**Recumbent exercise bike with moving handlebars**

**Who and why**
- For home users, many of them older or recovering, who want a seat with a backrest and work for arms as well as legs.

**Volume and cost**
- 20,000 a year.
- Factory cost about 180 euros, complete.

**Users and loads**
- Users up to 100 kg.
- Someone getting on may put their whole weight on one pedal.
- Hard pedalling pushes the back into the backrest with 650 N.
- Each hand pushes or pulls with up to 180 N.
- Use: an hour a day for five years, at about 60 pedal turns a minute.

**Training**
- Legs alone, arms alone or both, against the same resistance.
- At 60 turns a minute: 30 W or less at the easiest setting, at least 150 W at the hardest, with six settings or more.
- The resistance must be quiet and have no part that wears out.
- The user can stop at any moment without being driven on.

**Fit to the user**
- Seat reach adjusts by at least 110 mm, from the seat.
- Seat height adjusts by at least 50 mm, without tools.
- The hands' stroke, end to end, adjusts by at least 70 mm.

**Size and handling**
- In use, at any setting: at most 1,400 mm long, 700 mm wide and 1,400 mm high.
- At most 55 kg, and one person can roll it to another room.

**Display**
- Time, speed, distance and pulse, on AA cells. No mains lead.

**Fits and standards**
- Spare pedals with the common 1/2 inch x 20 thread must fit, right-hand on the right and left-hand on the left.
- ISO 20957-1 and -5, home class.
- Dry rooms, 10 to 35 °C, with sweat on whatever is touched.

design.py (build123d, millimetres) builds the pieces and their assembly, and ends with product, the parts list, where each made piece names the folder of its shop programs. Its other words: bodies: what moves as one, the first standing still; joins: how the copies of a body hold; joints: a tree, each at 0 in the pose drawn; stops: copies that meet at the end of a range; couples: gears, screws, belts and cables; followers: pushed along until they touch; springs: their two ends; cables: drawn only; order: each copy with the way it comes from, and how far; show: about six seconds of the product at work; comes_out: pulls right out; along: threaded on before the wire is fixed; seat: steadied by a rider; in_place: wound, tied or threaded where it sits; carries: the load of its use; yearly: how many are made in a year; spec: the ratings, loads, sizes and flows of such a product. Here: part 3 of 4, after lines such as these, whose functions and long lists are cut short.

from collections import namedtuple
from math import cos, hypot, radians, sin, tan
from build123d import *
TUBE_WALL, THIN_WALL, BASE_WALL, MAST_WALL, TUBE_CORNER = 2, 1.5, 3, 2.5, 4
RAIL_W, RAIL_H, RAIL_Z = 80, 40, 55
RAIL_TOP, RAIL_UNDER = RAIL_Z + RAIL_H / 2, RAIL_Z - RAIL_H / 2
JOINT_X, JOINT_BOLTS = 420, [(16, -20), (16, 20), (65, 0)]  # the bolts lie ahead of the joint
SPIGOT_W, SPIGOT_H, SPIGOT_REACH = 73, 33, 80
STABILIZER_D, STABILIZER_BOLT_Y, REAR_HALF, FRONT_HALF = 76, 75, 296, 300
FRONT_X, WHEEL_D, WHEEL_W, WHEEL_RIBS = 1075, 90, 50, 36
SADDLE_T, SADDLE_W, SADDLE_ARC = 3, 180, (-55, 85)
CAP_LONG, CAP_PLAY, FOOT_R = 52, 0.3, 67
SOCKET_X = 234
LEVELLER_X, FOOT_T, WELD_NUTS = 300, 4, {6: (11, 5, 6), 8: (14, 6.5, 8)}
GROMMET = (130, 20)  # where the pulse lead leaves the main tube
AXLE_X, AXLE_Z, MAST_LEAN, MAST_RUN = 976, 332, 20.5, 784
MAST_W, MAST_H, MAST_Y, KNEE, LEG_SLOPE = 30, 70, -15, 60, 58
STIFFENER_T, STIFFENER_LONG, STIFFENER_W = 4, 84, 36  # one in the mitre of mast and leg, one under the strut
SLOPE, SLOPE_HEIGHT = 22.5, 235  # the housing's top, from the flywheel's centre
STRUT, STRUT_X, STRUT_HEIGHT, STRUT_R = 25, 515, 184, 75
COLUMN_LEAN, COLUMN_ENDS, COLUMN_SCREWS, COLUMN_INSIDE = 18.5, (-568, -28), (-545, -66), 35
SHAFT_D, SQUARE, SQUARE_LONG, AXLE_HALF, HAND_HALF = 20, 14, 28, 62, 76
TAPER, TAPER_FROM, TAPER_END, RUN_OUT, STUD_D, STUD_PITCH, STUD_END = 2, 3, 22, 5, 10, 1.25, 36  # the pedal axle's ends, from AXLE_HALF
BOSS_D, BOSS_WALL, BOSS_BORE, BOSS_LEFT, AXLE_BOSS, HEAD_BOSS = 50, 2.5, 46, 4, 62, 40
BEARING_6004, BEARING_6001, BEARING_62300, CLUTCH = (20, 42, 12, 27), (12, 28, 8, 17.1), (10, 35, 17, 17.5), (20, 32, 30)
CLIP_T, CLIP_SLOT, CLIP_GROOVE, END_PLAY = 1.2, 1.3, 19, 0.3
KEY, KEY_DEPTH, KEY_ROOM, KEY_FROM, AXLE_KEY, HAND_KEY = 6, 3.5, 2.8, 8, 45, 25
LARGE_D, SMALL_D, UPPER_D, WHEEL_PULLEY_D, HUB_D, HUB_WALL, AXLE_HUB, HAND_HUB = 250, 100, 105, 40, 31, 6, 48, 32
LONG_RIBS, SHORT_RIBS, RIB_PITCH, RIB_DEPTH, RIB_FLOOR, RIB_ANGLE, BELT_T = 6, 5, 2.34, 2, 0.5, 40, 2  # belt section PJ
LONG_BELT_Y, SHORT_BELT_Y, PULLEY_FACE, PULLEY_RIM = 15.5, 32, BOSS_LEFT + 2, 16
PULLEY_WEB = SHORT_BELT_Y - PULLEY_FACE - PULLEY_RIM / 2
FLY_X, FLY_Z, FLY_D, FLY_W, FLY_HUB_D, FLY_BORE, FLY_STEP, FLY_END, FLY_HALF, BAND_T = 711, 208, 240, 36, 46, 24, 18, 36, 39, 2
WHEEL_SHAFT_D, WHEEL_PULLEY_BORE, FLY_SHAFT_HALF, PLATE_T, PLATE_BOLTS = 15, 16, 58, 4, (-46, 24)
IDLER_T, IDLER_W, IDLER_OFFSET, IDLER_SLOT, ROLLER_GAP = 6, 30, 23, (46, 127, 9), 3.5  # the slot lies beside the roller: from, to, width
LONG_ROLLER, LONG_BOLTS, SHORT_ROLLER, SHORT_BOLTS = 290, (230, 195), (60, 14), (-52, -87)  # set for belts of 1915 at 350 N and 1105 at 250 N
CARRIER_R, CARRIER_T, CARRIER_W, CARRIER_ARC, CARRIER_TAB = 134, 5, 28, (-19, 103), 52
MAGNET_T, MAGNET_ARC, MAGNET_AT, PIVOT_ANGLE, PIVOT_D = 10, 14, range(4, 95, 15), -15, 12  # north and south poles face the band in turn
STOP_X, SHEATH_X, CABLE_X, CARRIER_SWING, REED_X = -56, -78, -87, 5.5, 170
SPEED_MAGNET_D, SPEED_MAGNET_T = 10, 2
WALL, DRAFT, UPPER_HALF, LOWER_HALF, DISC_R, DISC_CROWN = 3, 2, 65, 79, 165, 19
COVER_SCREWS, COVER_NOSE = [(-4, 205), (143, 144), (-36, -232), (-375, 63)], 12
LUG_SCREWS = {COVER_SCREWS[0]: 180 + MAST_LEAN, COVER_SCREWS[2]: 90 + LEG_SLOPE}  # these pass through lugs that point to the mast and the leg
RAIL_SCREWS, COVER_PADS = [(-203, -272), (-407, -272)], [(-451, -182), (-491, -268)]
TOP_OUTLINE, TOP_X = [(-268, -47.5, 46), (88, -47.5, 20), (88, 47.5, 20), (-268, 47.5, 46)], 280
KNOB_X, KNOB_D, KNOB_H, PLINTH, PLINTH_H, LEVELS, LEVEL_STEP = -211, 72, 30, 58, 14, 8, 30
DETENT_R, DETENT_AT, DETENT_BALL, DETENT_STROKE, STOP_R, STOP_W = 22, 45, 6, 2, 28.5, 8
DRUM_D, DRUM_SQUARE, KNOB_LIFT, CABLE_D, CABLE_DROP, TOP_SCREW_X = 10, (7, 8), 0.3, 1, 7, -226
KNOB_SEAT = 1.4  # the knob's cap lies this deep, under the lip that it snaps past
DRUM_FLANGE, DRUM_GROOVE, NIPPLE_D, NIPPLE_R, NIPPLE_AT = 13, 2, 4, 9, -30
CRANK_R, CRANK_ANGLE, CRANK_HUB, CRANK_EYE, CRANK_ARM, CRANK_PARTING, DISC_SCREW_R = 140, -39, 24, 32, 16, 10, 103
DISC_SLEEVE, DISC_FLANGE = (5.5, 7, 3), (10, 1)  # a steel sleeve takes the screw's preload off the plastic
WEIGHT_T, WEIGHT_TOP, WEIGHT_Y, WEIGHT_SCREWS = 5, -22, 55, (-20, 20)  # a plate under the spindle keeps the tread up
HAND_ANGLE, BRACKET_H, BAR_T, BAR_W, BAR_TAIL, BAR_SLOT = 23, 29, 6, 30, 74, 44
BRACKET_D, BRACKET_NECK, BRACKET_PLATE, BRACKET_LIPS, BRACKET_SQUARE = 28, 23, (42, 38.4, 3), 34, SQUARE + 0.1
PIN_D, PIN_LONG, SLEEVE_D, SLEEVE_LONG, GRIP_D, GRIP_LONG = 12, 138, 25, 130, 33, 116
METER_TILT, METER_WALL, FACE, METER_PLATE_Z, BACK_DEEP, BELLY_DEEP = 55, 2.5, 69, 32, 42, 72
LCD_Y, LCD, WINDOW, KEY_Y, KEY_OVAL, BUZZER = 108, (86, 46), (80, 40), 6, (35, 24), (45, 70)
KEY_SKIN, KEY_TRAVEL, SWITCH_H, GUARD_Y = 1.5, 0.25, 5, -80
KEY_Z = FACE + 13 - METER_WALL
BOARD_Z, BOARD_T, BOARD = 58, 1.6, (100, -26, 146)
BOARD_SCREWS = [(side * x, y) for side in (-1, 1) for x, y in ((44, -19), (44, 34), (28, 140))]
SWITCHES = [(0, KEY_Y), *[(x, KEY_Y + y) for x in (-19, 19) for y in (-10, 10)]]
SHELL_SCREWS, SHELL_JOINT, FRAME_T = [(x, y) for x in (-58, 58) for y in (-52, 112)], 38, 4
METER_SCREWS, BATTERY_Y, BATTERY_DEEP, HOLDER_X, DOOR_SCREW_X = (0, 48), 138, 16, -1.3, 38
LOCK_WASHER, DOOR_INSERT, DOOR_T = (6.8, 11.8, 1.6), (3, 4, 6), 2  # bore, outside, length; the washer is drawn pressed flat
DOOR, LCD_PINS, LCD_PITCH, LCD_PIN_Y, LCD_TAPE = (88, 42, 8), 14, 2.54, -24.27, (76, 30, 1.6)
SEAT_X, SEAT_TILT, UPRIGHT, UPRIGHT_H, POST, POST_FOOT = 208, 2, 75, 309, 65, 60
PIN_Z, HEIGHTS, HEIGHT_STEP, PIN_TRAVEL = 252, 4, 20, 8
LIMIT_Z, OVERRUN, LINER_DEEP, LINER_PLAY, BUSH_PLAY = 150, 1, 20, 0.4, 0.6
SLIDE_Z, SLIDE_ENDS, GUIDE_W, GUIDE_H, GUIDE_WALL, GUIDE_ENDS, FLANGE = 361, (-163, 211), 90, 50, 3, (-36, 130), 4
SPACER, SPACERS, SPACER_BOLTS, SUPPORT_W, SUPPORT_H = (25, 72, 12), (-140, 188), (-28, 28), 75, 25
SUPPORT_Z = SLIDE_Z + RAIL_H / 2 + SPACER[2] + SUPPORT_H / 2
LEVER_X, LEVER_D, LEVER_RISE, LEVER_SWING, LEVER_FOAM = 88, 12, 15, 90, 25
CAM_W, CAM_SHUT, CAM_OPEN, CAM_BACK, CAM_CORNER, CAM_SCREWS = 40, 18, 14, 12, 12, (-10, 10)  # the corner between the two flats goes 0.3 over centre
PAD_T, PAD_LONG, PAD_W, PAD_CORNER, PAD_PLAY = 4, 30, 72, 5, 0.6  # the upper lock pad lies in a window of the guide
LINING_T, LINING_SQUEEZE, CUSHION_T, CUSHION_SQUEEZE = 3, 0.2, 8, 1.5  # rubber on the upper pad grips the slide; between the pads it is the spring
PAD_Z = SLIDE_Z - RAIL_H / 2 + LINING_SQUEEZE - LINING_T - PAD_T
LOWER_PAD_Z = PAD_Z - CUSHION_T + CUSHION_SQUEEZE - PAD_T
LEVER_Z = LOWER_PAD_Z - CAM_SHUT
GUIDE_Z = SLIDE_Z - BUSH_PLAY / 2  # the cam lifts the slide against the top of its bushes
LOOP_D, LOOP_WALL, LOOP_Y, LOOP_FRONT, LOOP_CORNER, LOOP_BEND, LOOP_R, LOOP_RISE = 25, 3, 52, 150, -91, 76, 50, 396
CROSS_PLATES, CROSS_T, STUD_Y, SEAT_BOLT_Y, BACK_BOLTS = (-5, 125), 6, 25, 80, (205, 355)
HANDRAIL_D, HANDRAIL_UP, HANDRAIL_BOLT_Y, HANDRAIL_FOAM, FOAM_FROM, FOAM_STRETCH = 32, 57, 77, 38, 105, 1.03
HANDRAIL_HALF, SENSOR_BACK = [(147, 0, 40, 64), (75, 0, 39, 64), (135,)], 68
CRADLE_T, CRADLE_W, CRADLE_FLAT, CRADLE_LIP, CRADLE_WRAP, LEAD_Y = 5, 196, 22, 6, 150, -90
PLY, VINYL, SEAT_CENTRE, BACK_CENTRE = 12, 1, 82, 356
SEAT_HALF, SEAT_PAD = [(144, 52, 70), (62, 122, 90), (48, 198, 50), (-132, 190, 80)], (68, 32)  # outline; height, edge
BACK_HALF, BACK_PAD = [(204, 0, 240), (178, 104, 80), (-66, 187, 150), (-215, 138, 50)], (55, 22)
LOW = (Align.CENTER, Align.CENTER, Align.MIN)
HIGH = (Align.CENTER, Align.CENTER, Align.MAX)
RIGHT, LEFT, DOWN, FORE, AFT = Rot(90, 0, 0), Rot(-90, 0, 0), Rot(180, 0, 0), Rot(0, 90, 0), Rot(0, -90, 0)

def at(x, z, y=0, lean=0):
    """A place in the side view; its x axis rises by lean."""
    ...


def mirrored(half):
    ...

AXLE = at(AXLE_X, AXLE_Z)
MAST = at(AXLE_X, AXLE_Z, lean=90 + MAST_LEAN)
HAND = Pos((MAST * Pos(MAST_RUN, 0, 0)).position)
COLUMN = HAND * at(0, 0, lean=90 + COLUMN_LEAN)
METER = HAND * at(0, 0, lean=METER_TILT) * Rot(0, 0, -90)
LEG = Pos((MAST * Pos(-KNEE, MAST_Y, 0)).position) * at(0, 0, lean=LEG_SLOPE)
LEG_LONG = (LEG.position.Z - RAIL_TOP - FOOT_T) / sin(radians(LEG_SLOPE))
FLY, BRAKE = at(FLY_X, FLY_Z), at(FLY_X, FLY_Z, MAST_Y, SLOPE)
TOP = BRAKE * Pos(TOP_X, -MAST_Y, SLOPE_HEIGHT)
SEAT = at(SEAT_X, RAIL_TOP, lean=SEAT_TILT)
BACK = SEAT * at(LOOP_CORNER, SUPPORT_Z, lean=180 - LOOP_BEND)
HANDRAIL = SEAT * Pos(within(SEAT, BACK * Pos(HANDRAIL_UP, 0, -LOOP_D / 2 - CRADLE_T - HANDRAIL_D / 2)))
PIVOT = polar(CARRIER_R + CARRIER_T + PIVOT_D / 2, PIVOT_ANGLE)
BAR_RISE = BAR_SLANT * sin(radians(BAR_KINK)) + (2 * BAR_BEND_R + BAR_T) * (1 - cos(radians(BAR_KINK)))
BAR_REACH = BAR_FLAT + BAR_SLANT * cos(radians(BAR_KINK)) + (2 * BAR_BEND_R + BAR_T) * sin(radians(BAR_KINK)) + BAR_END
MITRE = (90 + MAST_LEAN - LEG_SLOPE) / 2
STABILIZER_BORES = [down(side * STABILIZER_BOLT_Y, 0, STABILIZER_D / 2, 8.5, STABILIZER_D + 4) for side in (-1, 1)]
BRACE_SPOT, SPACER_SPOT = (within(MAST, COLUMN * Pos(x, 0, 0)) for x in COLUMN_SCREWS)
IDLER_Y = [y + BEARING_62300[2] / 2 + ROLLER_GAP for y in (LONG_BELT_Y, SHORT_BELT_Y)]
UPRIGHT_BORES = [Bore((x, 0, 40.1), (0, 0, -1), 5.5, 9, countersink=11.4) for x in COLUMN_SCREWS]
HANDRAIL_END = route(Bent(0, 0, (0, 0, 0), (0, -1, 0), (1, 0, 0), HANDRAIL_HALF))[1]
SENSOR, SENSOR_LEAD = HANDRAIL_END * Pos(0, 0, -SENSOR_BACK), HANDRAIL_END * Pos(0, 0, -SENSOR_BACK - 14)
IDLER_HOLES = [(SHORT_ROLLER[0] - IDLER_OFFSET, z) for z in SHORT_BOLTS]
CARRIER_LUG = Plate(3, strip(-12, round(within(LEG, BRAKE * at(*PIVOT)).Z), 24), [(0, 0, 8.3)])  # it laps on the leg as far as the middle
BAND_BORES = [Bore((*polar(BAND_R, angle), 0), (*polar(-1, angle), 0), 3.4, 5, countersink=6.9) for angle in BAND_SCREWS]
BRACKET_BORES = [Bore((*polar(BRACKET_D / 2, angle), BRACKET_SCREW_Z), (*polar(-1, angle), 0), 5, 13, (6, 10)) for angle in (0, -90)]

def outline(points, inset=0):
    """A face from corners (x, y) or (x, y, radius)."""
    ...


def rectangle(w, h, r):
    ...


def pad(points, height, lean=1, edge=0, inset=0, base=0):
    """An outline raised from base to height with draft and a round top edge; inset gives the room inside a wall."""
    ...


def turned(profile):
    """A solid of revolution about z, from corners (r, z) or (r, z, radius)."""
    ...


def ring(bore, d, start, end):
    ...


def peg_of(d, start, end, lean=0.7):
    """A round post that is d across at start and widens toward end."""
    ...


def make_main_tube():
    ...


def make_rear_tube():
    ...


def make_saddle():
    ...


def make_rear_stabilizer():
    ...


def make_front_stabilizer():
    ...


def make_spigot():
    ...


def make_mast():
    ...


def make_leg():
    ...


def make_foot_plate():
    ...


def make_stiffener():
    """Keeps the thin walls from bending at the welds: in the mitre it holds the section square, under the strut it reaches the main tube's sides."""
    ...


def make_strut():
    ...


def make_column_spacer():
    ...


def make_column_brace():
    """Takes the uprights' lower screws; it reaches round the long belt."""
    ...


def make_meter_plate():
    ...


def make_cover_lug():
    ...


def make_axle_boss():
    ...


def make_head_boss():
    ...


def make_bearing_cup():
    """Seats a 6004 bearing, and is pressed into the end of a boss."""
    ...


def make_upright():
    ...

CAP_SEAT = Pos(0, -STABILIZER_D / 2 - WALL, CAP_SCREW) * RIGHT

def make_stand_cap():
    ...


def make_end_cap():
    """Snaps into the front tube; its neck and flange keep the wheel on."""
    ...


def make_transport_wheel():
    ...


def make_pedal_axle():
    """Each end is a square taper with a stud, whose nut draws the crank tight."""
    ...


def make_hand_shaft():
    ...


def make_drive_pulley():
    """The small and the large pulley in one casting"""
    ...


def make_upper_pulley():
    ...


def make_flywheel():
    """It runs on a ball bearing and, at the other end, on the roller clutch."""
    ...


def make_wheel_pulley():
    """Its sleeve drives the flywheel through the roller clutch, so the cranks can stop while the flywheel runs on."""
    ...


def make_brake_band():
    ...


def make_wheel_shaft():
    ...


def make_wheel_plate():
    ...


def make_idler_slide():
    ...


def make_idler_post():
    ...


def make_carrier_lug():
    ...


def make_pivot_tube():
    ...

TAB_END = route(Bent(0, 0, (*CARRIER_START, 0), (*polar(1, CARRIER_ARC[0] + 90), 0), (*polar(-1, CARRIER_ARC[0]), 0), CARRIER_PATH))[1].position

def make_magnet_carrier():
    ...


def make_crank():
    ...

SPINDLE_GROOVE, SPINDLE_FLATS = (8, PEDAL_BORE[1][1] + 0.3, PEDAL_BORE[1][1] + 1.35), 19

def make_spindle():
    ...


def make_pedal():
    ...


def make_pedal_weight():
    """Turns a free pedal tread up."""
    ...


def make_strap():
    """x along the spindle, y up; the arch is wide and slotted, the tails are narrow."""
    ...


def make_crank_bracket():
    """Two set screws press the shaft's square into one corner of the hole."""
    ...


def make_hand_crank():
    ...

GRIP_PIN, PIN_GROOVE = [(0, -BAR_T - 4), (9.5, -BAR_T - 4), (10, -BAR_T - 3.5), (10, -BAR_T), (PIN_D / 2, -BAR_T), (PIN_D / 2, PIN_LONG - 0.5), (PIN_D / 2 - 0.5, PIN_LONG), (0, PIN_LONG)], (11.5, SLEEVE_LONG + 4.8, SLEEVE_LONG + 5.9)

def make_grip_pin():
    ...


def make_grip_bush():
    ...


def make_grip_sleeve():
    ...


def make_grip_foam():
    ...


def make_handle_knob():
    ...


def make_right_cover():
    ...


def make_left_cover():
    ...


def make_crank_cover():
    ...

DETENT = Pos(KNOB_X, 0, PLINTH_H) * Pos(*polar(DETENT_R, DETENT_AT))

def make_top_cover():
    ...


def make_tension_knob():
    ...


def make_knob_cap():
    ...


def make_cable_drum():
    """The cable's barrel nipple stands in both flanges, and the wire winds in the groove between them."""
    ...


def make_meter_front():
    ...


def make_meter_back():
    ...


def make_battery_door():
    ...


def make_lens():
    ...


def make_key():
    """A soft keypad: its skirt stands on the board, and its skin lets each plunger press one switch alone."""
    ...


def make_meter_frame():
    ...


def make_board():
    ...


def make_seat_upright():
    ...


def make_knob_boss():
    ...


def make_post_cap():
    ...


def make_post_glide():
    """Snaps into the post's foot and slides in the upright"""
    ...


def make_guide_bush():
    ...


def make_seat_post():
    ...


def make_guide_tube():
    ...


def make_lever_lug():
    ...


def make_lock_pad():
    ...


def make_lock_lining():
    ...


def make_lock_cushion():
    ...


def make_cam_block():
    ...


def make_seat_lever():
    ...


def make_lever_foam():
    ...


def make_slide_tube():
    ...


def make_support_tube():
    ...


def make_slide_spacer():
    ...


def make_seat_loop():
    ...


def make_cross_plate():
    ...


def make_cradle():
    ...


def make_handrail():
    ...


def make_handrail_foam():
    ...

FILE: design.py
SEAT_NUTS = [(x - SEAT_CENTRE, side * SEAT_BOLT_Y) for x in CROSS_PLATES for side in (-1, 1)]

BACK_NUTS = [(x - BACK_CENTRE, side * LOOP_Y) for x in BACK_BOLTS for side in (-1, 1)]
BOARD_INSET = 1.5
SEAT_HOLES = [*[(*spot, 10) for spot in SEAT_NUTS], *[(x - SEAT_CENTRE, side * STUD_Y, 20) for x in CROSS_PLATES for side in (-1, 1)]]
BACK_HOLES = [(*spot, 10) for spot in BACK_NUTS]


def cushion_board(half, holes):
    with BuildPart() as board:
        with BuildSketch():
            add(outline(mirrored(half), BOARD_INSET))
            for x, y, d in holes:
                with Locations((x, y)):
                    Circle(d / 2, mode=Mode.SUBTRACT)
        extrude(amount=PLY)
    return board.part


def cushion(half, size, inset=0):
    return pad(mirrored(half), size[0], DRAFT, size[1], inset)


def cushion_foam(half, size, nuts):
    with BuildPart() as foam:
        add(cushion(half, size, VINYL))
        split(bisect_by=Plane.XY.offset(PLY))
        with Locations([(*spot, PLY) for spot in nuts]):
            Cone(13, 12, 5, align=LOW, mode=Mode.SUBTRACT)
    return foam.part


def make_seat_board():
    return cushion_board(SEAT_HALF, SEAT_HOLES)


def make_seat_foam():
    return cushion_foam(SEAT_HALF, SEAT_PAD, SEAT_NUTS)


def make_seat_cover():
    return cushion(SEAT_HALF, SEAT_PAD) - cushion(SEAT_HALF, SEAT_PAD, VINYL)

def make_back_board():
    return cushion_board(BACK_HALF, BACK_HOLES)


def make_back_foam():
    return cushion_foam(BACK_HALF, BACK_PAD, BACK_NUTS)


def make_back_cover():
    return cushion(BACK_HALF, BACK_PAD) - cushion(BACK_HALF, BACK_PAD, VINYL)


# Bought parts
def hexagon(flats, height, bore=0):
    with BuildPart() as body:
        with BuildSketch():
            RegularPolygon(flats / 2, 6, major_radius=False)
            if bore:
                Circle(bore / 2, mode=Mode.SUBTRACT)
        extrude(amount=height)
    return body.part


HEXAGONS = {4: (7, 2.8, 3.2, 5), 6: (10, 4, 5.2, 7), 8: (13, 5.3, 6.8, 9.2), 10: (16, 6.4, 8.4, 11.4)}  # across flats, head, nut, lock nut


def make_hex_bolt(d, length):
    return hexagon(*HEXAGONS[d][:2]) + ring(0, d, -length, 0)


def make_lock_nut(d):
    flats, _, nut, whole = HEXAGONS[d]
    return hexagon(flats, nut, d) + ring(d, 0.9 * flats, nut, whole)


def make_socket_screw(d, length):
    return ring(0, 1.625 * d, 0, d) + ring(0, d, -length, 0) - Pos(0, 0, 0.45 * d) * hexagon(0.75 * d, d)


def make_round_screw(d, length, head, height, point=0.6):
    body = turned([(0, -length), (d / 2 - min(point, d / 2 - 0.4), -length), (d / 2, point - length), (d / 2, 0), (head / 2, 0), (head / 2, height, 0.6 * height), (0, height)])
    return body - Pos(0, 0, 0.4 * height) * hexagon(0.6 * d, height)


def make_carriage_bolt(length):
    with BuildPart() as bolt:
        add(turned([(0, -length), (4, -length), (4, 0), (9, 0), (9, 1), (5, 4, 6), (0, 4)]))
        Box(8, 8, 3, align=HIGH)
    return bolt.part


def make_flange_bolt():
    return hexagon(13, 8.1) + ring(0, 18, 0, 1.5) + ring(0, 8, -20, 0)


def make_flange_nut(d, flats, flange):
    return hexagon(flats, d, d) + ring(d, flange, 0, 2)


def make_circlip(groove, t, lug, back, hole, wide, gap):
    """DIN 471: the ring thins toward its lugs."""
    r, side = groove / 2, (gap + wide) / 2
    with BuildPart() as clip:
        with BuildSketch() as flat:
            with Locations((0, 0.2 * back)):
                Circle(r + 0.8 * back)
            with Locations((-side, -0.6 * r), (side, -0.6 * r)):
                Rectangle(wide, r + lug, align=(Align.CENTER, Align.MAX))
            Circle(r + lug, mode=Mode.INTERSECT)
            Circle(r, mode=Mode.SUBTRACT)
            Rectangle(gap, r + 2 * lug, align=(Align.CENTER, Align.MAX), mode=Mode.SUBTRACT)
            fillet(flat.vertices(), 0.15 * back)
            with Locations([(x, -((r + lug - hole) ** 2 - side ** 2) ** 0.5) for x in (-side, side)]):
                Circle(hole / 2, mode=Mode.SUBTRACT)
        extrude(amount=t)
    return clip.part


def make_lock_washer():
    bore, d, t = LOCK_WASHER
    with BuildPart() as washer:
        add(ring(bore, d, 0, t))
        with Locations(Pos(d / 2, 0, t / 2) * Rot(30, 0, 0)):
            Box(d / 2, 0.4, 4 * t, mode=Mode.SUBTRACT)
    return washer.part


def make_disc_sleeve():
    (bore, d, length), (flange, t) = DISC_SLEEVE, DISC_FLANGE
    return ring(bore, d, 0, length) + ring(bore, flange, length, length + t)


def make_e_clip():
    return ring(8, 16, 0, 1) - Pos(0, -5) * pad(rectangle(6.5, 10, 0), 1, 0)

def make_parallel_key(length):
    with BuildPart() as key:
        with BuildSketch():
            SlotOverall(length, KEY)
        extrude(amount=KEY)
    return key.part


def make_inner_ring(size):
    return ring(size[0], size[3], 0, size[2])


def make_outer_ring(size):
    bore, d, w, inner = size
    return turned([(inner / 2 + 0.05, 0.3), (0.42 * d, 0.3), (0.42 * d, 0), (d / 2, 0), (d / 2, w), (0.42 * d, w), (0.42 * d, w - 0.3), (inner / 2 + 0.05, w - 0.3)])


def make_tee_nut():
    return ring(8, 22, 0, 1.5) + ring(8, 10, -9.5, 0)


def make_weld_stud(d, length):
    return ring(0, d + 1, 0, 1) + ring(0, d, 0, length)


def make_tube_plug(w, h=None, wall=TUBE_WALL):
    with BuildPart() as plug:
        for inset, height in ((0, 3), (wall - 0.04, -13)):
            with BuildSketch():
                RectangleRounded(w - 2 * inset, h - 2 * inset, TUBE_CORNER - inset) if h else Circle(w / 2 - inset)
            extrude(amount=height)
        fillet(plug.faces().sort_by(Axis.Z)[-1].edges(), 1.2)
        with BuildSketch():
            Rectangle(w - 8, h - 8) if h else Circle(w / 2 - wall - 2)
        extrude(amount=-13, mode=Mode.SUBTRACT)
    return plug.part


def fluted(profile, flutes, r, size):
    with BuildPart() as knob:
        add(turned(profile))
        with PolarLocations(r + 0.7 * size, flutes):
            Cylinder(size, 200, mode=Mode.SUBTRACT)
    return knob.part


def make_clamp_knob():
    return fluted([(0, -20), (4, -20), (4, 0), (9, 0), (10, 4), (17, 5, 2), (17, 15, 3), (11, 16), (11, 15), (0, 15)], 8, 17, 5)


def make_spring_knob():
    """Pin and knob; z = 0 is the inner end of the thread."""
    return fluted([(0, -10), (4, -10), (5, -9), (5, 23), (14, 23), (25, 33, 6), (25, 48, 6), (19, 53, 10), (0, 55)], 10, 25.5, 6)


def make_levelling_foot():
    return turned([(0, 0), (20, 0), (20, 3.6), (7, 16), (4, 16), (4, 41), (0, 41)]) + Pos(0, 0, 16) * hexagon(10, 5)


def make_plunger_body():
    return turned([(0, -19), (5, -19), (5, 0), (2.9, 0), (3.05, -0.5), (3.05, -10), (0, -10)])


def make_plunger_ball():
    with BuildPart() as ball:
        with Locations((0, 0, DETENT_STROKE - DETENT_BALL / 2)):
            Sphere(DETENT_BALL / 2)
    return ball.part


def make_ferrite():
    with BuildPart() as magnet:
        with BuildSketch(Plane.XZ):
            with Locations((CARRIER_R - MAGNET_T / 2, 0)):
                Rectangle(MAGNET_T, CARRIER_W)
        revolve(axis=Axis.Z, revolution_arc=MAGNET_ARC)
    return magnet.part


def make_belt(wheels, ribs):
    """Round (x, z, radius) clockwise; a negative radius bears on the back. The ribs are left off"""
    faces = []
    for lift in (BELT_T, 0):
        loop, spans = [(Vector(x, z), r + lift if r > 0 else r + lift - BELT_T) for x, z, r in wheels], []
        for (a, p), (b, q) in zip(loop, [*loop[1:], loop[0]]):
            way, lean = (b - a).normalized(), (p - q) / (b - a).length
            normal = way * lean + Vector(-way.Y, way.X) * (1 - lean ** 2) ** 0.5
            spans.append(Edge.make_line(a + normal * p, b + normal * q))
        faces.append(Face(Wire([edge for span, following in zip(spans, [*spans[1:], spans[0]]) for edge in (span, Edge.make_tangent_arc(span @ 1, span % 1, following @ 0))])))
    return extrude(faces[0] - faces[1], ribs * RIB_PITCH / 2, both=True)


def make_lcd():
    with BuildPart() as lcd:
        Box(*LCD, 2.8, align=LOW)
        with Locations((0, LCD_PIN_Y + 0.75, 0.2)):
            with GridLocations(LCD_PITCH, 0, LCD_PINS, 1):
                Box(0.5, 2, 0.4, align=LOW)
                with Locations((0, -0.75, 0)):
                    Box(0.5, 0.5, 3.5, align=HIGH)
    return lcd.part


def make_switch():
    return pad(rectangle(6, 6, 0), 3.5, 0) - ring(0, 3.56, 2, 3.5)


def make_switch_button():
    return ring(0, 3.5, 2 + KEY_TRAVEL, SWITCH_H)


def make_battery_holder():
    with BuildPart() as holder:
        Box(58, 32, 15.5, align=LOW)
        with Locations((0, 0, 1.5)):
            Box(50.3, 29, 15, align=LOW, mode=Mode.SUBTRACT)
    return holder.part


def sensor_pod(grow):
    with BuildPart() as pod:
        with BuildSketch(Plane.XY.offset(9)):
            with BuildLine():
                Line((-56, 0), (56, 0))
                ThreePointArc((-56, 0), (0, 16 + grow), (56, 0))
            make_face()
        revolve(axis=Axis((0, 0, 9), (1, 0, 0)))
        with BuildSketch():
            Ellipse(48 - 8 * grow, 17 - 8 * grow)
        extrude(amount=30, mode=Mode.INTERSECT)
    return pod.part


def make_pulse_sensor():
    """The housing of a hand pulse sensor, on the foam; its stem stands on the tube."""
    return sensor_pod(0) - FORE * ring(0, HANDRAIL_FOAM, -60, 60) + ring(0, 9, HANDRAIL_D / 2, 22) - ring(0, 2.8, 0, 24)


def make_pulse_plate():
    return (sensor_pod(0.8) - sensor_pod(0) - FORE * ring(0, HANDRAIL_FOAM + 1, -60, 60)) & Pos(35, 0) * pad(rectangle(60, 40, 0), 40, 0)


def make_jack_plug():
    return ring(0, 3.5, -14, 0) + ring(0, 11, 0, 20) + Pos(0, 0, 13) * FORE * peg_of(7, 26, 0, 3)


def make_jack_socket():
    return turned([(1.75, -16), (3.95, -16), (3.95, -6), (4.4, -BASE_WALL - 0.2), (3.95, -BASE_WALL - 0.2), (3.95, 0), (5.5, 0), (5.5, 1.5), (1.75, 1.5)])


def make_grommet(bore, hole, wall, lip):
    return ring(bore, hole + 2 * lip, -wall - 1.5, 1.5) - ring(hole, hole + 5, -wall, 0)


def make_reed_switch():
    return ring(0, 8, -49, 0) + ring(0, 12, 0, 2)


def make_countersunk_screw(d, length):
    return turned([(0, -length), (d / 2, -length), (d / 2, -0.62 * d), (1.12 * d, 0), (0, 0)]) - Pos(0, 0, -0.4 * d) * hexagon(0.6 * d, d)


def make_set_screw(length, dog=0):
    return ring(0, 6, dog - length, 0) + ring(0, 4, -length, 0) - Pos(0, 0, -3) * hexagon(3, 3)


def make_spring_knob_body():
    return ring(10.06, 16, 0, 18) + ring(10.06, 22, 18, 23)


# The spring: wire, outside, coils, free length, fitted length. It is drawn as a tube
BRAKE_SPRING = (0.9, 11, 10, 50, STRUT_HEIGHT - STRUT / 2 - HEXAGONS[6][2] - TAB_END.Y)


def make_brake_spring():
    return ring(BRAKE_SPRING[1] - 2 * BRAKE_SPRING[0], BRAKE_SPRING[1], 0, BRAKE_SPRING[4])


# Places; pairs are right, then left
def Z(z):
    return Pos(0, 0, z)


def paired(centre, angle, half):
    """Opposed frames at the two ends of a shaft, z outward."""
    return [centre * at(0, 0, -half, angle) * RIGHT, centre * at(0, 0, half, angle + 180) * LEFT]


def ends(centre, half):
    """Frames at the two ends of a cross tube, z outward and y up."""
    return [centre * Rot(0, 0, turn) * Pos(0, -half, 0) * RIGHT for turn in (0, 180)]


REAR, FRONT, JOINT = at(0, RAIL_Z), at(FRONT_X, WHEEL_D / 2), at(JOINT_X, RAIL_Z)
STABILIZERS = [FRONT * FORE * Rot(0, 0, 90), REAR * AFT * Rot(0, 0, 90)]
STABILIZER_BOLTS = [tube * Pos(bore.at) for tube in STABILIZERS for bore in STABILIZER_BORES]
SPIGOT_DROP = (RAIL_H - SPIGOT_H) / 2 - BASE_WALL
JOINT_SEATS = [JOINT * Pos(*place, SPIGOT_H / 2 - SPIGOT_DROP) for place in JOINT_BOLTS[:2]]
JOINT_UNDER = [JOINT * Pos(*place, -RAIL_H / 2) * DOWN for place in JOINT_BOLTS]
PLATE_SEATS = [at(FLY_X + x, RAIL_Z) for x in PLATE_BOLTS]
WHEELS, STAND_CAPS = ends(FRONT, FRONT_HALF - WHEEL_W + 2.7), ends(REAR, REAR_HALF - CAP_LONG)
JACK = at(SOCKET_X, RAIL_Z, -RAIL_W / 2, 30) * RIGHT
SHAFTS = [AXLE * at(0, 0, lean=CRANK_ANGLE) * LEFT, HAND * at(0, 0, lean=HAND_ANGLE) * LEFT]
SHAFT_SIZES = [(AXLE_BOSS, AXLE_HUB), (HEAD_BOSS, HAND_HUB)]
SHAFT_BEARINGS = [place * Z(z) for place, (boss, _) in zip(SHAFTS, SHAFT_SIZES) for z in (BOSS_LEFT - boss, BOSS_LEFT - BEARING_6004[2])]
SHAFT_CUPS = [place * end for place, (boss, _) in zip(SHAFTS, SHAFT_SIZES) for end in (Z(BOSS_LEFT - boss) * DOWN, Z(BOSS_LEFT))]
SHAFT_CLIPS = [place * Z(z) for place, (boss, hub) in zip(SHAFTS, SHAFT_SIZES) for z in (BOSS_LEFT - boss - CLIP_T, PULLEY_FACE + hub + END_PLAY)]
FLYWHEEL, FLY_SIDES = FLY * Pos(0, MAST_Y, 0) * LEFT, paired(FLY, 0, FLY_HALF)
IDLERS = [BRAKE * at(LONG_ROLLER, STRUT_HEIGHT - IDLER_OFFSET, IDLER_Y[0] - MAST_Y, 180) * LEFT, FLY * at(*SHORT_ROLLER, IDLER_Y[1], -90) * LEFT]
IDLER_SEATS = [*[BRAKE * at(x, STRUT_HEIGHT, IDLER_Y[0] - MAST_Y) * LEFT for x in LONG_BOLTS], *[FLY * at(*spot, IDLER_Y[1]) * LEFT for spot in IDLER_HOLES]]
ROLLERS = [idler * Z(-ROLLER_GAP - BEARING_62300[2]) for idler in IDLERS]
ROLLER_SPOTS = [(roller.position.X - AXLE_X, roller.position.Z - AXLE_Z, -BEARING_62300[1] / 2) for roller in ROLLERS]
LONG_WHEELS = [(0, 0, SMALL_D / 2), (HAND.position.X - AXLE_X, HAND.position.Z - AXLE_Z, UPPER_D / 2), ROLLER_SPOTS[0]]
SHORT_WHEELS = [(0, 0, LARGE_D / 2), ROLLER_SPOTS[1], (FLY_X - AXLE_X, FLY_Z - AXLE_Z, WHEEL_PULLEY_D / 2)]
CARRIER_PIVOT, BRAKE_STOP, CABLE_END = BRAKE * at(*PIVOT), BRAKE * at(STOP_X, TAB_END.Y), BRAKE * at(CABLE_X, TAB_END.Y)
MAGNETS, FERRULE = [BRAKE * RIGHT * Rot(0, 0, angle - MAGNET_ARC / 2) for angle in MAGNET_AT], BRAKE * at(SHEATH_X, STRUT_HEIGHT + STRUT / 2)
BAND_SEATS = [FLYWHEEL * Plane(bore.at, z_dir=bore.at).location * Z(-0.1) for bore in BAND_BORES]
REED = LEG * Pos(REED_X - LEG_LONG, -MAST_W / 2, 0) * RIGHT
SPEED_MAGNET = Pos(hypot(REED.position.X - AXLE_X, REED.position.Z - AXLE_Z), 0, PULLEY_WEB)  # on the drive pulley
COVER, KNOB = AXLE * RIGHT, TOP * Pos(KNOB_X, 0, 0)
NIPPLE = KNOB * Rot(0, 0, NIPPLE_AT) * Pos(NIPPLE_R, 0, -CABLE_DROP)
CRANKS, BRACKETS = paired(AXLE, CRANK_ANGLE, AXLE_HALF), paired(HAND, HAND_ANGLE, HAND_HALF)
BRACKET_SCREWS = [place * Plane(bore.at, z_dir=-Vector(bore.along)).location * Z((SQUARE - BRACKET_D) / 2 + 8) for place in BRACKETS for bore in BRACKET_BORES]
DISC_SEATS = [place * Pos(x, 0, CRANK_ARM) for place in CRANKS for x in (-DISC_SCREW_R, DISC_SCREW_R)]
SPINDLES = [place * Pos(CRANK_R, 0, CRANK_EYE) for place in CRANKS]
PEDALS = [Pos(place.position) * Rot(0, 0, turn) for place, turn in zip(SPINDLES, (180, 0))]
GRIPS = [place * Pos(BAR_REACH, 0, BRACKET_H + BAR_RISE + BAR_T) for place in BRACKETS]
GRIP_FROM = 2.4
METER_BACK = METER * Rot(0, 180, 0)
METER_SEATS = [METER * Pos(-MAST_Y, y, SHELL_JOINT + FRAME_T) for y in METER_SCREWS]
SWITCH_PLACES = [METER * Pos(x, y, BOARD_Z + BOARD_T) for x, y in SWITCHES]
BATTERY, LCD_PLACE = METER_BACK * Pos(0, BATTERY_Y, BACK_DEEP - BATTERY_DEEP), METER * Pos(0, LCD_Y, BOARD_Z + BOARD_T)
DOOR_SEATS = [BATTERY * Pos(x, 0, BATTERY_DEEP) for x in (-DOOR_SCREW_X, DOOR_SCREW_X)]
UPRIGHT_AXIS = SEAT * AFT

SPRING_KNOB, LIMIT = UPRIGHT_AXIS * Pos(PIN_Z, 0, UPRIGHT / 2), UPRIGHT_AXIS * Pos(LIMIT_Z, 0, -UPRIGHT / 2) * DOWN
LEVER, GUIDE, SLIDE, SUPPORT = SEAT * at(LEVER_X, LEVER_Z), SEAT * Z(GUIDE_Z), SEAT * Z(SLIDE_Z), SEAT * Z(SUPPORT_Z)
STUDS = [SUPPORT * Pos(x, y, SUPPORT_H / 2) for x in CROSS_PLATES for y in (-STUD_Y, STUD_Y)]
SEAT_PLACE, BACK_PLACE = SUPPORT * Pos(SEAT_CENTRE, 0, SUPPORT_H / 2 + CROSS_T), BACK * Pos(BACK_CENTRE, 0, -LOOP_D / 2) * DOWN
RAIL_BOLTS = [HANDRAIL * Pos(0, y, HANDRAIL_D / 2) for y in (-HANDRAIL_BOLT_Y, HANDRAIL_BOLT_Y)]
LEAD_HOLE = HANDRAIL * Pos(0, LEAD_Y, -HANDRAIL_D / 2 - CRADLE_T) * DOWN
RAIL_ENDS = [HANDRAIL * turn * HANDRAIL_END for turn in (Rot(), DOWN)]
SENSORS = [HANDRAIL * Pos(SENSOR.position.X, side * SENSOR.position.Y) * Rot(0, 0, side * (HANDRAIL_HALF[0][2] + HANDRAIL_HALF[1][2] - 90)) for side in (1, -1)]


def times(piece, places):
    return [place * piece for place in places]


if __name__ == "__main__":
    lock_nut = make_lock_nut(8)
    long_screw, short_screw = make_round_screw(4.2, 19, 8, 3.4, 3.3), make_round_screw(4.2, 13, 8, 3.4, 3.3)
    assembly = Compound(children=[
        JOINT * make_main_tube(),  # Main tube-1
        *times(make_saddle(), [FRONT * Rot(0, 0, 180) * RIGHT, REAR * RIGHT]),  # Saddle
        at((LEG * Pos(-LEG_LONG, 0, 0)).position.X, RAIL_TOP) * make_foot_plate(),  # Foot plate-1
        *times(make_stiffener(), [at(STRUT_X, RAIL_TOP) * Rot(0, 0, 90), LEG * at(0, 0, lean=MITRE) * FORE * Z(-STIFFENER_T / 2)]),  # Stiffener
        LEG * make_leg(),  # Leg-1
        MAST * Pos(0, MAST_Y, 0) * make_mast(),  # Mast-1
        BRAKE * make_strut(),  # Strut-1
        AXLE * Pos(0, BOSS_LEFT, 0) * Rot(0, 0, -90) * make_axle_boss(),  # Axle boss-1
        HAND * Pos(0, BOSS_LEFT, 0) * Rot(0, 0, -90) * make_head_boss(),  # Head boss-1
        COLUMN * Pos(COLUMN_SCREWS[1], 0, 0) * Rot(0, 0, 90) * make_column_spacer(),  # Column spacer-1

        MAST * Pos(BRACE_SPOT.X, 0, 0) * AFT * make_column_brace(),  # Column brace-1
        METER * Pos(-MAST_Y, 0, METER_PLATE_Z) * make_meter_plate(),  # Meter plate-1
        *times(make_carrier_lug(), [CARRIER_PIVOT * at(0, 0, y, LEG_SLOPE - 90 - SLOPE) * turn for y, turn in ((-MAST_W / 2, RIGHT), (MAST_W / 2, LEFT))]),  # Carrier lug
        *times(make_cover_lug(), [AXLE * at(*spot, lean=lean) * LEFT for spot, lean in LUG_SCREWS.items()]),  # Cover lug
        REAR * make_rear_tube(),  # Rear tube-1
        JOINT * Z(-SPIGOT_DROP) * make_spigot(),  # Spigot-1
        *times(make_socket_screw(8, 50), JOINT_SEATS),  # Joint bolt
        *times(ring(8.4, 14, BASE_WALL - SPIGOT_H, -BASE_WALL), JOINT_SEATS),  # Joint sleeve
        *times(lock_nut, JOINT_UNDER[:2]),  # Joint nut
        JOINT_UNDER[2] * Z(-2 * BASE_WALL) * DOWN * hexagon(*WELD_NUTS[8]),  # Joint weld nut-1
        JOINT_UNDER[2] * make_socket_screw(8, 16),  # Under bolt-1
        STABILIZERS[0] * make_front_stabilizer(),  # Front stabilizer-1
        STABILIZERS[1] * make_rear_stabilizer(),  # Rear stabilizer-1
        *times(make_carriage_bolt(90), STABILIZER_BOLTS),  # Stabilizer bolt
        *times(lock_nut, [place * Z(-STABILIZER_D - SADDLE_T) * DOWN for place in STABILIZER_BOLTS]),  # Stabilizer nut
        *times(make_stand_cap(), STAND_CAPS),  # Stand cap
        *times(short_screw, [place * CAP_SEAT for place in STAND_CAPS]),  # Cap screw
        *times(make_transport_wheel(), WHEELS),  # Transport wheel
        *times(make_end_cap(), ends(FRONT, FRONT_HALF)),  # End cap
        at(LEVELLER_X, RAIL_UNDER) * DOWN * hexagon(*WELD_NUTS[8]),  # Foot weld nut-1
        at(LEVELLER_X, RAIL_UNDER - WELD_NUTS[8][1]) * DOWN * hexagon(13, 4, 8),  # Foot nut-1
        at(LEVELLER_X, 0) * make_levelling_foot(),  # Levelling foot-1
        JOINT * Pos(*GROMMET, RAIL_H / 2 + TUBE_WALL - BASE_WALL) * make_grommet(8, 12, TUBE_WALL, 1.5),  # Grommet-1
        JACK * make_jack_socket(),  # Jack socket-1
        JACK * Z(1.5) * make_jack_plug(),  # Jack plug-1
        *times(make_bearing_cup(), SHAFT_CUPS),  # Bearing cup
        *times(make_outer_ring(BEARING_6004), SHAFT_BEARINGS),  # Shaft bearing outer
        *times(make_inner_ring(BEARING_6004), SHAFT_BEARINGS),  # Shaft bearing inner
        SHAFTS[0] * make_pedal_axle(),  # Pedal axle-1
        SHAFTS[1] * make_hand_shaft(),  # Hand shaft-1
        SHAFTS[0] * Pos(SHAFT_D / 2 - KEY_DEPTH, 0, KEY_FROM + AXLE_KEY / 2) * FORE * make_parallel_key(AXLE_KEY),  # Axle key-1
        SHAFTS[1] * Pos(SHAFT_D / 2 - KEY_DEPTH, 0, KEY_FROM + HAND_KEY / 2) * FORE * make_parallel_key(HAND_KEY),  # Hand key-1
        *times(make_circlip(CLIP_GROOVE, CLIP_T, 4, 2.6, 2, 4, 3.6), SHAFT_CLIPS),  # Shaft circlip
        *times(ring(SHAFT_D + 0.1, 28, BOSS_LEFT, PULLEY_FACE), SHAFTS),  # Pulley ring
        SHAFTS[0] * Z(PULLEY_FACE) * make_drive_pulley(),  # Drive pulley-1
        SHAFTS[1] * Z(PULLEY_FACE) * make_upper_pulley(),  # Upper pulley-1
        SHAFTS[0] * Z(PULLEY_FACE) * SPEED_MAGNET * ring(0, SPEED_MAGNET_D, 0, SPEED_MAGNET_T),  # Speed magnet-1
        REED * make_reed_switch(),  # Reed switch-1
        AXLE * Pos(0, LONG_BELT_Y, 0) * RIGHT * make_belt(LONG_WHEELS, LONG_RIBS),  # Long belt-1
        AXLE * Pos(0, SHORT_BELT_Y, 0) * RIGHT * make_belt(SHORT_WHEELS, SHORT_RIBS),  # Short belt-1
        FLYWHEEL * make_flywheel(),  # Flywheel-1
        FLYWHEEL * Z(FLY_END - CLUTCH[2]) * ring(*CLUTCH[:2], 0, CLUTCH[2]),  # Freewheel-1
        FLY * LEFT * make_wheel_pulley(),  # Wheel pulley-1
        FLYWHEEL * make_brake_band(),  # Brake band-1
        *times(make_countersunk_screw(3, 8), BAND_SEATS),  # Band screw
        FLY * LEFT * make_wheel_shaft(),  # Wheel shaft-1
        *times(make_outer_ring(BEARING_6001), [side * Z(-BEARING_6001[2]) for side in FLY_SIDES]),  # Wheel bearing outer
        *times(make_inner_ring(BEARING_6001), [side * Z(-BEARING_6001[2]) for side in FLY_SIDES]),  # Wheel bearing inner
        *times(ring(12.1, 18, 0, 1), FLY_SIDES),  # Wheel shim
        *times(make_wheel_plate(), [FLY * Pos(0, y, 0) * RIGHT for y in (-RAIL_W / 2, RAIL_W / 2 + PLATE_T)]),  # Wheel plate
        *times(make_flange_nut(12, 18, 26), paired(FLY, 0, RAIL_W / 2 + PLATE_T)),  # Wheel nut
        *times(LEFT * ring(8.4, 13.8, -RAIL_W / 2, RAIL_W / 2), PLATE_SEATS),  # Plate sleeve
        *times(make_hex_bolt(8, 100), [place * RIGHT * Z(RAIL_W / 2 + PLATE_T) for place in PLATE_SEATS]),  # Plate bolt
        *times(lock_nut, [place * LEFT * Z(RAIL_W / 2 + PLATE_T) for place in PLATE_SEATS]),  # Plate nut
        *times(make_idler_post(), [seat * AFT for seat in IDLER_SEATS[:2]]),  # Idler post
        *times(hexagon(*WELD_NUTS[8]), [seat * Z(-PLATE_T) * DOWN for seat in IDLER_SEATS[2:]]),  # Idler weld nut
        *times(make_idler_slide(), IDLERS),  # Idler slide
        *times(make_flange_bolt(), [seat * Z(IDLER_T) for seat in IDLER_SEATS]),  # Idler bolt
        *times(make_outer_ring(BEARING_62300), ROLLERS),  # Idler roller
        *times(make_inner_ring(BEARING_62300), ROLLERS),  # Idler inner
        *times(make_round_screw(10, 40, 17.5, 5.5), [roller * DOWN for roller in ROLLERS]),  # Roller bolt
        *times(ring(10.2, 17, 0, ROLLER_GAP), [idler * DOWN for idler in IDLERS]),  # Roller spacer
        *times(make_lock_nut(10), [idler * Z(IDLER_T) for idler in IDLERS]),  # Roller nut
        BRAKE * RIGHT * make_magnet_carrier(),  # Magnet carrier-1
        CARRIER_PIVOT * Rot(0, 0, 90) * make_pivot_tube(),  # Pivot tube-1
        *times(make_ferrite(), MAGNETS),  # Brake magnet
        CARRIER_PIVOT * RIGHT * Z(MAST_W / 2 + CARRIER_LUG.t) * make_hex_bolt(8, 50),  # Carrier bolt-1
        CARRIER_PIVOT * LEFT * Z(MAST_W / 2 + CARRIER_LUG.t) * lock_nut,  # Carrier nut-1
        BRAKE_STOP * Z(-CARRIER_T) * DOWN * make_hex_bolt(6, 80),  # Gap bolt-1
        BRAKE_STOP * make_brake_spring(),  # Brake spring-1
        BRAKE_STOP * Z(BRAKE_SPRING[4]) * hexagon(10, HEXAGONS[6][2], 6),  # Gap nut-1
        BRAKE * at(STOP_X, STRUT_HEIGHT + STRUT / 2) * make_lock_nut(6),  # Gap lock nut-1
        NIPPLE * ring(0, NIPPLE_D, -3, 3),  # Cable nipple-1
        FERRULE * (ring(1.4, 4.8, -3, 0) + ring(1.4, 7, 0, 10)),  # Cable ferrule-1
        CABLE_END * ring(0, 4, -16, 9),  # Cable end-1
        CABLE_END * hexagon(7, 2, 4),  # Cable nut-1
        CABLE_END * Z(-CARRIER_T) * DOWN * make_lock_nut(4),  # Cable lock nut-1
        *times(make_upright(), [COLUMN * RIGHT, COLUMN * LEFT]),  # Upright
        *times(make_countersunk_screw(5, 12), [COLUMN * turn * Pos(bore.at) for turn in (RIGHT, LEFT) for bore in UPRIGHT_BORES]),  # Upright screw
        COVER * make_right_cover(),  # Right cover-1
        COVER * make_left_cover(),  # Left cover-1
        *times(long_screw, [COVER * Pos(x, y, 2.5) for x, y in COVER_SCREWS]),  # Cover screw
        *times(make_round_screw(4, 10, 8, 3.1), [COVER * Pos(x, y) * turn * Z(RAIL_W / 2 + 2.5) for turn in (Rot(), DOWN) for x, y in RAIL_SCREWS]),  # Rail screw
        TOP * make_top_cover(),  # Top cover-1
        BRAKE * at(TOP_X + TOP_SCREW_X, STRUT_HEIGHT + STRUT / 2 + 2.5) * short_screw,  # Top screw-1
        KNOB * make_cable_drum(),  # Cable drum-1
        KNOB * Z(PLINTH_H + KNOB_LIFT) * make_tension_knob(),  # Tension knob-1
        KNOB * Z(PLINTH_H + KNOB_LIFT + DRUM_SQUARE[1] + 2.5) * make_round_screw(3.5, 13, 6.6, 2.9, 2.8),  # Knob screw-1
        KNOB * Z(PLINTH_H + KNOB_LIFT + KNOB_H - KNOB_SEAT) * make_knob_cap(),  # Knob cap-1

        TOP * DETENT * make_plunger_body(),  # Detent body-1
        TOP * DETENT * make_plunger_ball(),  # Detent ball-1
        CRANKS[0] * make_crank(),  # Right crank-1
        CRANKS[1] * make_crank(),  # Left crank-1
        *times(make_flange_nut(STUD_D, 15, 21.8), [place * Z(CRANK_HUB) for place in CRANKS]),  # Crank nut
        *times(make_crank_cover(), [place * Z(LOWER_HALF - AXLE_HALF) for place in CRANKS]),  # Crank cover
        *times(make_disc_sleeve(), DISC_SEATS),  # Disc sleeve
        *times(make_round_screw(5, 12, 9.5, 3.7), [place * Z(DISC_SLEEVE[2] + DISC_FLANGE[1]) for place in DISC_SEATS]),  # Disc screw
        SPINDLES[0] * make_spindle(),  # Right spindle-1
        SPINDLES[1] * make_spindle(),  # Left spindle-1
        *times(make_pedal(), PEDALS),  # Pedal
        *times(make_pedal_weight(), [place * Pos(0, WEIGHT_Y, WEIGHT_TOP - WEIGHT_T) * Rot(0, 0, 90) for place in PEDALS]),  # Pedal weight
        *times(short_screw, [place * Pos(0, WEIGHT_Y + y, WEIGHT_TOP - WEIGHT_T) * DOWN for place in PEDALS for y in WEIGHT_SCREWS]),  # Pedal screw
        *times(make_e_clip(), [place * LEFT * Z(SPINDLE_GROOVE[1]) for place in PEDALS]),  # Pedal clip
        *times(make_strap(), [place * Rot(0, 0, 90) * RIGHT for place in PEDALS]),  # Strap
        *times(make_crank_bracket(), BRACKETS),  # Crank bracket
        *times(make_set_screw(8), BRACKET_SCREWS),  # Bracket screw
        *times(make_hand_crank(), [place * Z(BRACKET_H) for place in BRACKETS]),  # Hand crank
        *times(ring(8.4, 16, 0, 1.6), [place * Z(BRACKET_H + BAR_T) for place in BRACKETS]),  # Clamp washer
        *times(make_clamp_knob(), [place * Z(BRACKET_H + BAR_T + 1.6) for place in BRACKETS]),  # Clamp knob
        *times(make_grip_pin(), GRIPS),  # Grip pin
        *times(make_grip_bush(), [place * end for place in GRIPS for end in (Z(GRIP_FROM), Z(GRIP_FROM + SLEEVE_LONG) * DOWN)]),  # Grip bush
        *times(make_grip_sleeve(), [place * Z(GRIP_FROM) * AFT for place in GRIPS]),  # Grip sleeve
        *times(make_grip_foam(), [place * Z(GRIP_FROM) * AFT for place in GRIPS]),  # Grip foam
        *times(make_circlip(PIN_GROOVE[0], 1, 3.3, 1.8, 1.7, 3.4, 3.3), [place * Z(PIN_GROOVE[1]) for place in GRIPS]),  # Grip circlip
        *times(make_handle_knob(), [place * Z(GRIP_FROM + GRIP_LONG + 1) for place in GRIPS]),  # Handle knob
        METER_BACK * make_meter_back(),  # Meter back-1
        METER * make_meter_front(),  # Meter front-1
        METER * Z(SHELL_JOINT) * make_meter_frame(),  # Meter frame-1
        *times(make_lock_washer(), METER_SEATS),  # Meter lock washer

        *times(make_round_screw(6, 12, 10.5, 3.3), [place * Z(LOCK_WASHER[2]) for place in METER_SEATS]),  # Meter screw
        *times(long_screw, [METER * Pos(x, y, SHELL_JOINT - 2.5) * DOWN for x, y in SHELL_SCREWS]),  # Shell screw
        METER * Z(FACE) * make_lens(),  # Lens-1
        METER * Pos(0, KEY_Y, KEY_Z) * make_key(),  # Key-1
        METER * Z(BOARD_Z) * make_board(),  # Board-1
        LCD_PLACE * Box(*LCD_TAPE, align=LOW),  # LCD tape-1
        LCD_PLACE * Z(LCD_TAPE[2]) * make_lcd(),  # LCD-1
        *times(make_switch(), SWITCH_PLACES),  # Switch
        *times(make_switch_button(), SWITCH_PLACES),  # Switch button
        *times(make_round_screw(2.9, 8, 5.5, 2.4, 2.3), [METER * Pos(x, y, BOARD_Z) * DOWN for x, y in BOARD_SCREWS]),  # Board screw
        BATTERY * Pos(HOLDER_X, 0) * make_battery_holder(),  # Battery holder-1
        *times(ring(0, 14.3, 0, 49.1) + ring(0, 5.1, 49.1, 50.3), [BATTERY * Pos(HOLDER_X, 0) * Rot(0, 0, turn) * Pos(-25.15, 7.3, 8.65) * FORE for turn in (0, 180)]),  # Cell
        BATTERY * Z(BATTERY_DEEP) * make_battery_door(),  # Battery door-1
        *times(ring(*DOOR_INSERT[:2], -DOOR_INSERT[2], 0), DOOR_SEATS),  # Door insert
        *times(make_round_screw(3, 8, 5.6, 2.4, 0.36), [place * Z(DOOR_T) for place in DOOR_SEATS]),  # Door screw
        UPRIGHT_AXIS * make_seat_upright(),  # Seat upright-1
        SPRING_KNOB * AFT * make_knob_boss(),  # Knob boss-1
        LIMIT * hexagon(*WELD_NUTS[6]),  # Limit weld nut-1
        LIMIT * Z(WELD_NUTS[6][1]) * make_socket_screw(6, 16),  # Limit bolt-1
        SEAT * Z(UPRIGHT_H) * DOWN * make_post_cap(),  # Post cap-1
        SPRING_KNOB * make_spring_knob_body(),  # Spring knob body-1
        SPRING_KNOB * make_spring_knob(),  # Spring knob-1
        UPRIGHT_AXIS * make_seat_post(),  # Seat post-1
        SEAT * Z(POST_FOOT) * make_post_glide(),  # Post glide-1
        GUIDE * make_guide_tube(),  # Guide tube-1
        *times(make_guide_bush(), [GUIDE * Pos(x, 0, 0) * turn for x, turn in zip(GUIDE_ENDS, (FORE, AFT))]),  # Guide bush
        *times(make_lever_lug(), [LEVER * at(0, 0, y, 90) * turn for y, turn in ((-GUIDE_W / 2, RIGHT), (GUIDE_W / 2, LEFT))]),  # Lever lug
        *times(make_lock_pad(), [SEAT * at(LEVER_X, z) for z in (PAD_Z, LOWER_PAD_Z)]),  # Lock pad
        SEAT * at(LEVER_X, PAD_Z + PAD_T) * make_lock_lining(),  # Lock lining-1
        SEAT * at(LEVER_X, PAD_Z - CUSHION_T) * make_lock_cushion(),  # Lock cushion-1
        LEVER * RIGHT * make_cam_block(),  # Cam block-1
        *times(make_set_screw(10, 3), [LEVER * Pos(0, y, -LEVER_D / 2 - 7) * DOWN for y in CAM_SCREWS]),  # Cam screw
        *times(ring(12.4, 18, 0, (GUIDE_W - CAM_W - 1) / 2), paired(LEVER, 0, CAM_W / 2 + 0.25)),  # Lever sleeve
        LEVER * at(0, 0, lean=LEVER_RISE) * make_seat_lever(),  # Seat lever-1
        LEVER * at(0, 0, lean=LEVER_RISE) * make_lever_foam(),  # Lever foam-1
        SLIDE * make_slide_tube(),  # Slide tube-1
        SUPPORT * make_support_tube(),  # Support tube-1
        *times(make_slide_spacer(), [SLIDE * at(x, (RAIL_H + SPACER[2]) / 2) for x in SPACERS]),  # Slide spacer
        *times(make_socket_screw(8, 12), [SLIDE * at(x, RAIL_H / 2 - TUBE_WALL, y) * DOWN for x in SPACERS for y in SPACER_BOLTS]),  # Slide bolt
        *times(make_tube_plug(RAIL_H, RAIL_W), [SLIDE * Pos(x, 0, 0) * turn for x, turn in zip(SLIDE_ENDS, (AFT, FORE))]),  # Slide plug
        *times(make_tube_plug(SUPPORT_H, SUPPORT_W), [SUPPORT * Pos(x, 0, 0) * turn for x, turn in zip(SLIDE_ENDS, (AFT, FORE))]),  # Support plug
        *times(make_weld_stud(8, 16), STUDS),  # Seat stud
        *times(lock_nut, [place * Z(CROSS_T) for place in STUDS]),  # Seat nut
        SUPPORT * Pos(LOOP_CORNER, 0, 0) * make_seat_loop(),  # Seat loop-1
        *times(make_tube_plug(LOOP_D, wall=LOOP_WALL), [SUPPORT * Pos(LOOP_FRONT, y, 0) * FORE for y in (-LOOP_Y, LOOP_Y)]),  # Loop plug
        *times(make_cross_plate(), [SUPPORT * at(x, SUPPORT_H / 2) * Rot(0, 0, 90) for x in CROSS_PLATES]),  # Cross plate
        HANDRAIL * make_cradle(),  # Cradle-1
        HANDRAIL * make_handrail(),  # Handrail-1
        *times(make_carriage_bolt(50), RAIL_BOLTS),  # Handrail bolt
        *times(lock_nut, [place * Z(-HANDRAIL_D - CRADLE_T) * DOWN for place in RAIL_BOLTS]),  # Handrail nut
        *times(make_handrail_foam(), [HANDRAIL, HANDRAIL * DOWN]),  # Handrail foam
        *times(make_tube_plug(HANDRAIL_D), RAIL_ENDS),  # Handrail plug
        *times(make_pulse_sensor(), SENSORS),  # Pulse sensor
        *times(make_pulse_plate(), [place * Rot(0, 0, turn) for place in SENSORS for turn in (0, 180)]),  # Pulse plate
        *times(make_round_screw(3.5, 9.5, 6.6, 2.9, 2.8), [place * Z(HANDRAIL_D / 2 - TUBE_WALL - 0.4) * DOWN for place in SENSORS]),  # Sensor screw
        LEAD_HOLE * make_grommet(4, 6, CRADLE_T + TUBE_WALL + 0.6, 1),  # Lead grommet-1
        SEAT_PLACE * make_seat_board(),  # Seat board-1
        SEAT_PLACE * make_seat_foam(),  # Seat foam-1
        SEAT_PLACE * make_seat_cover(),  # Seat cover-1
        BACK_PLACE * make_back_board(),  # Back board-1
        BACK_PLACE * make_back_foam(),  # Back foam-1
        BACK_PLACE * make_back_cover(),  # Back cover-1
        *times(make_tee_nut(), [place * Pos(*spot, PLY) for place, spots in ((SEAT_PLACE, SEAT_NUTS), (BACK_PLACE, BACK_NUTS)) for spot in spots]),  # Tee nut
        *times(make_hex_bolt(8, 20), [SEAT_PLACE * Pos(*spot, -CROSS_T) * DOWN for spot in SEAT_NUTS]),  # Seat bolt
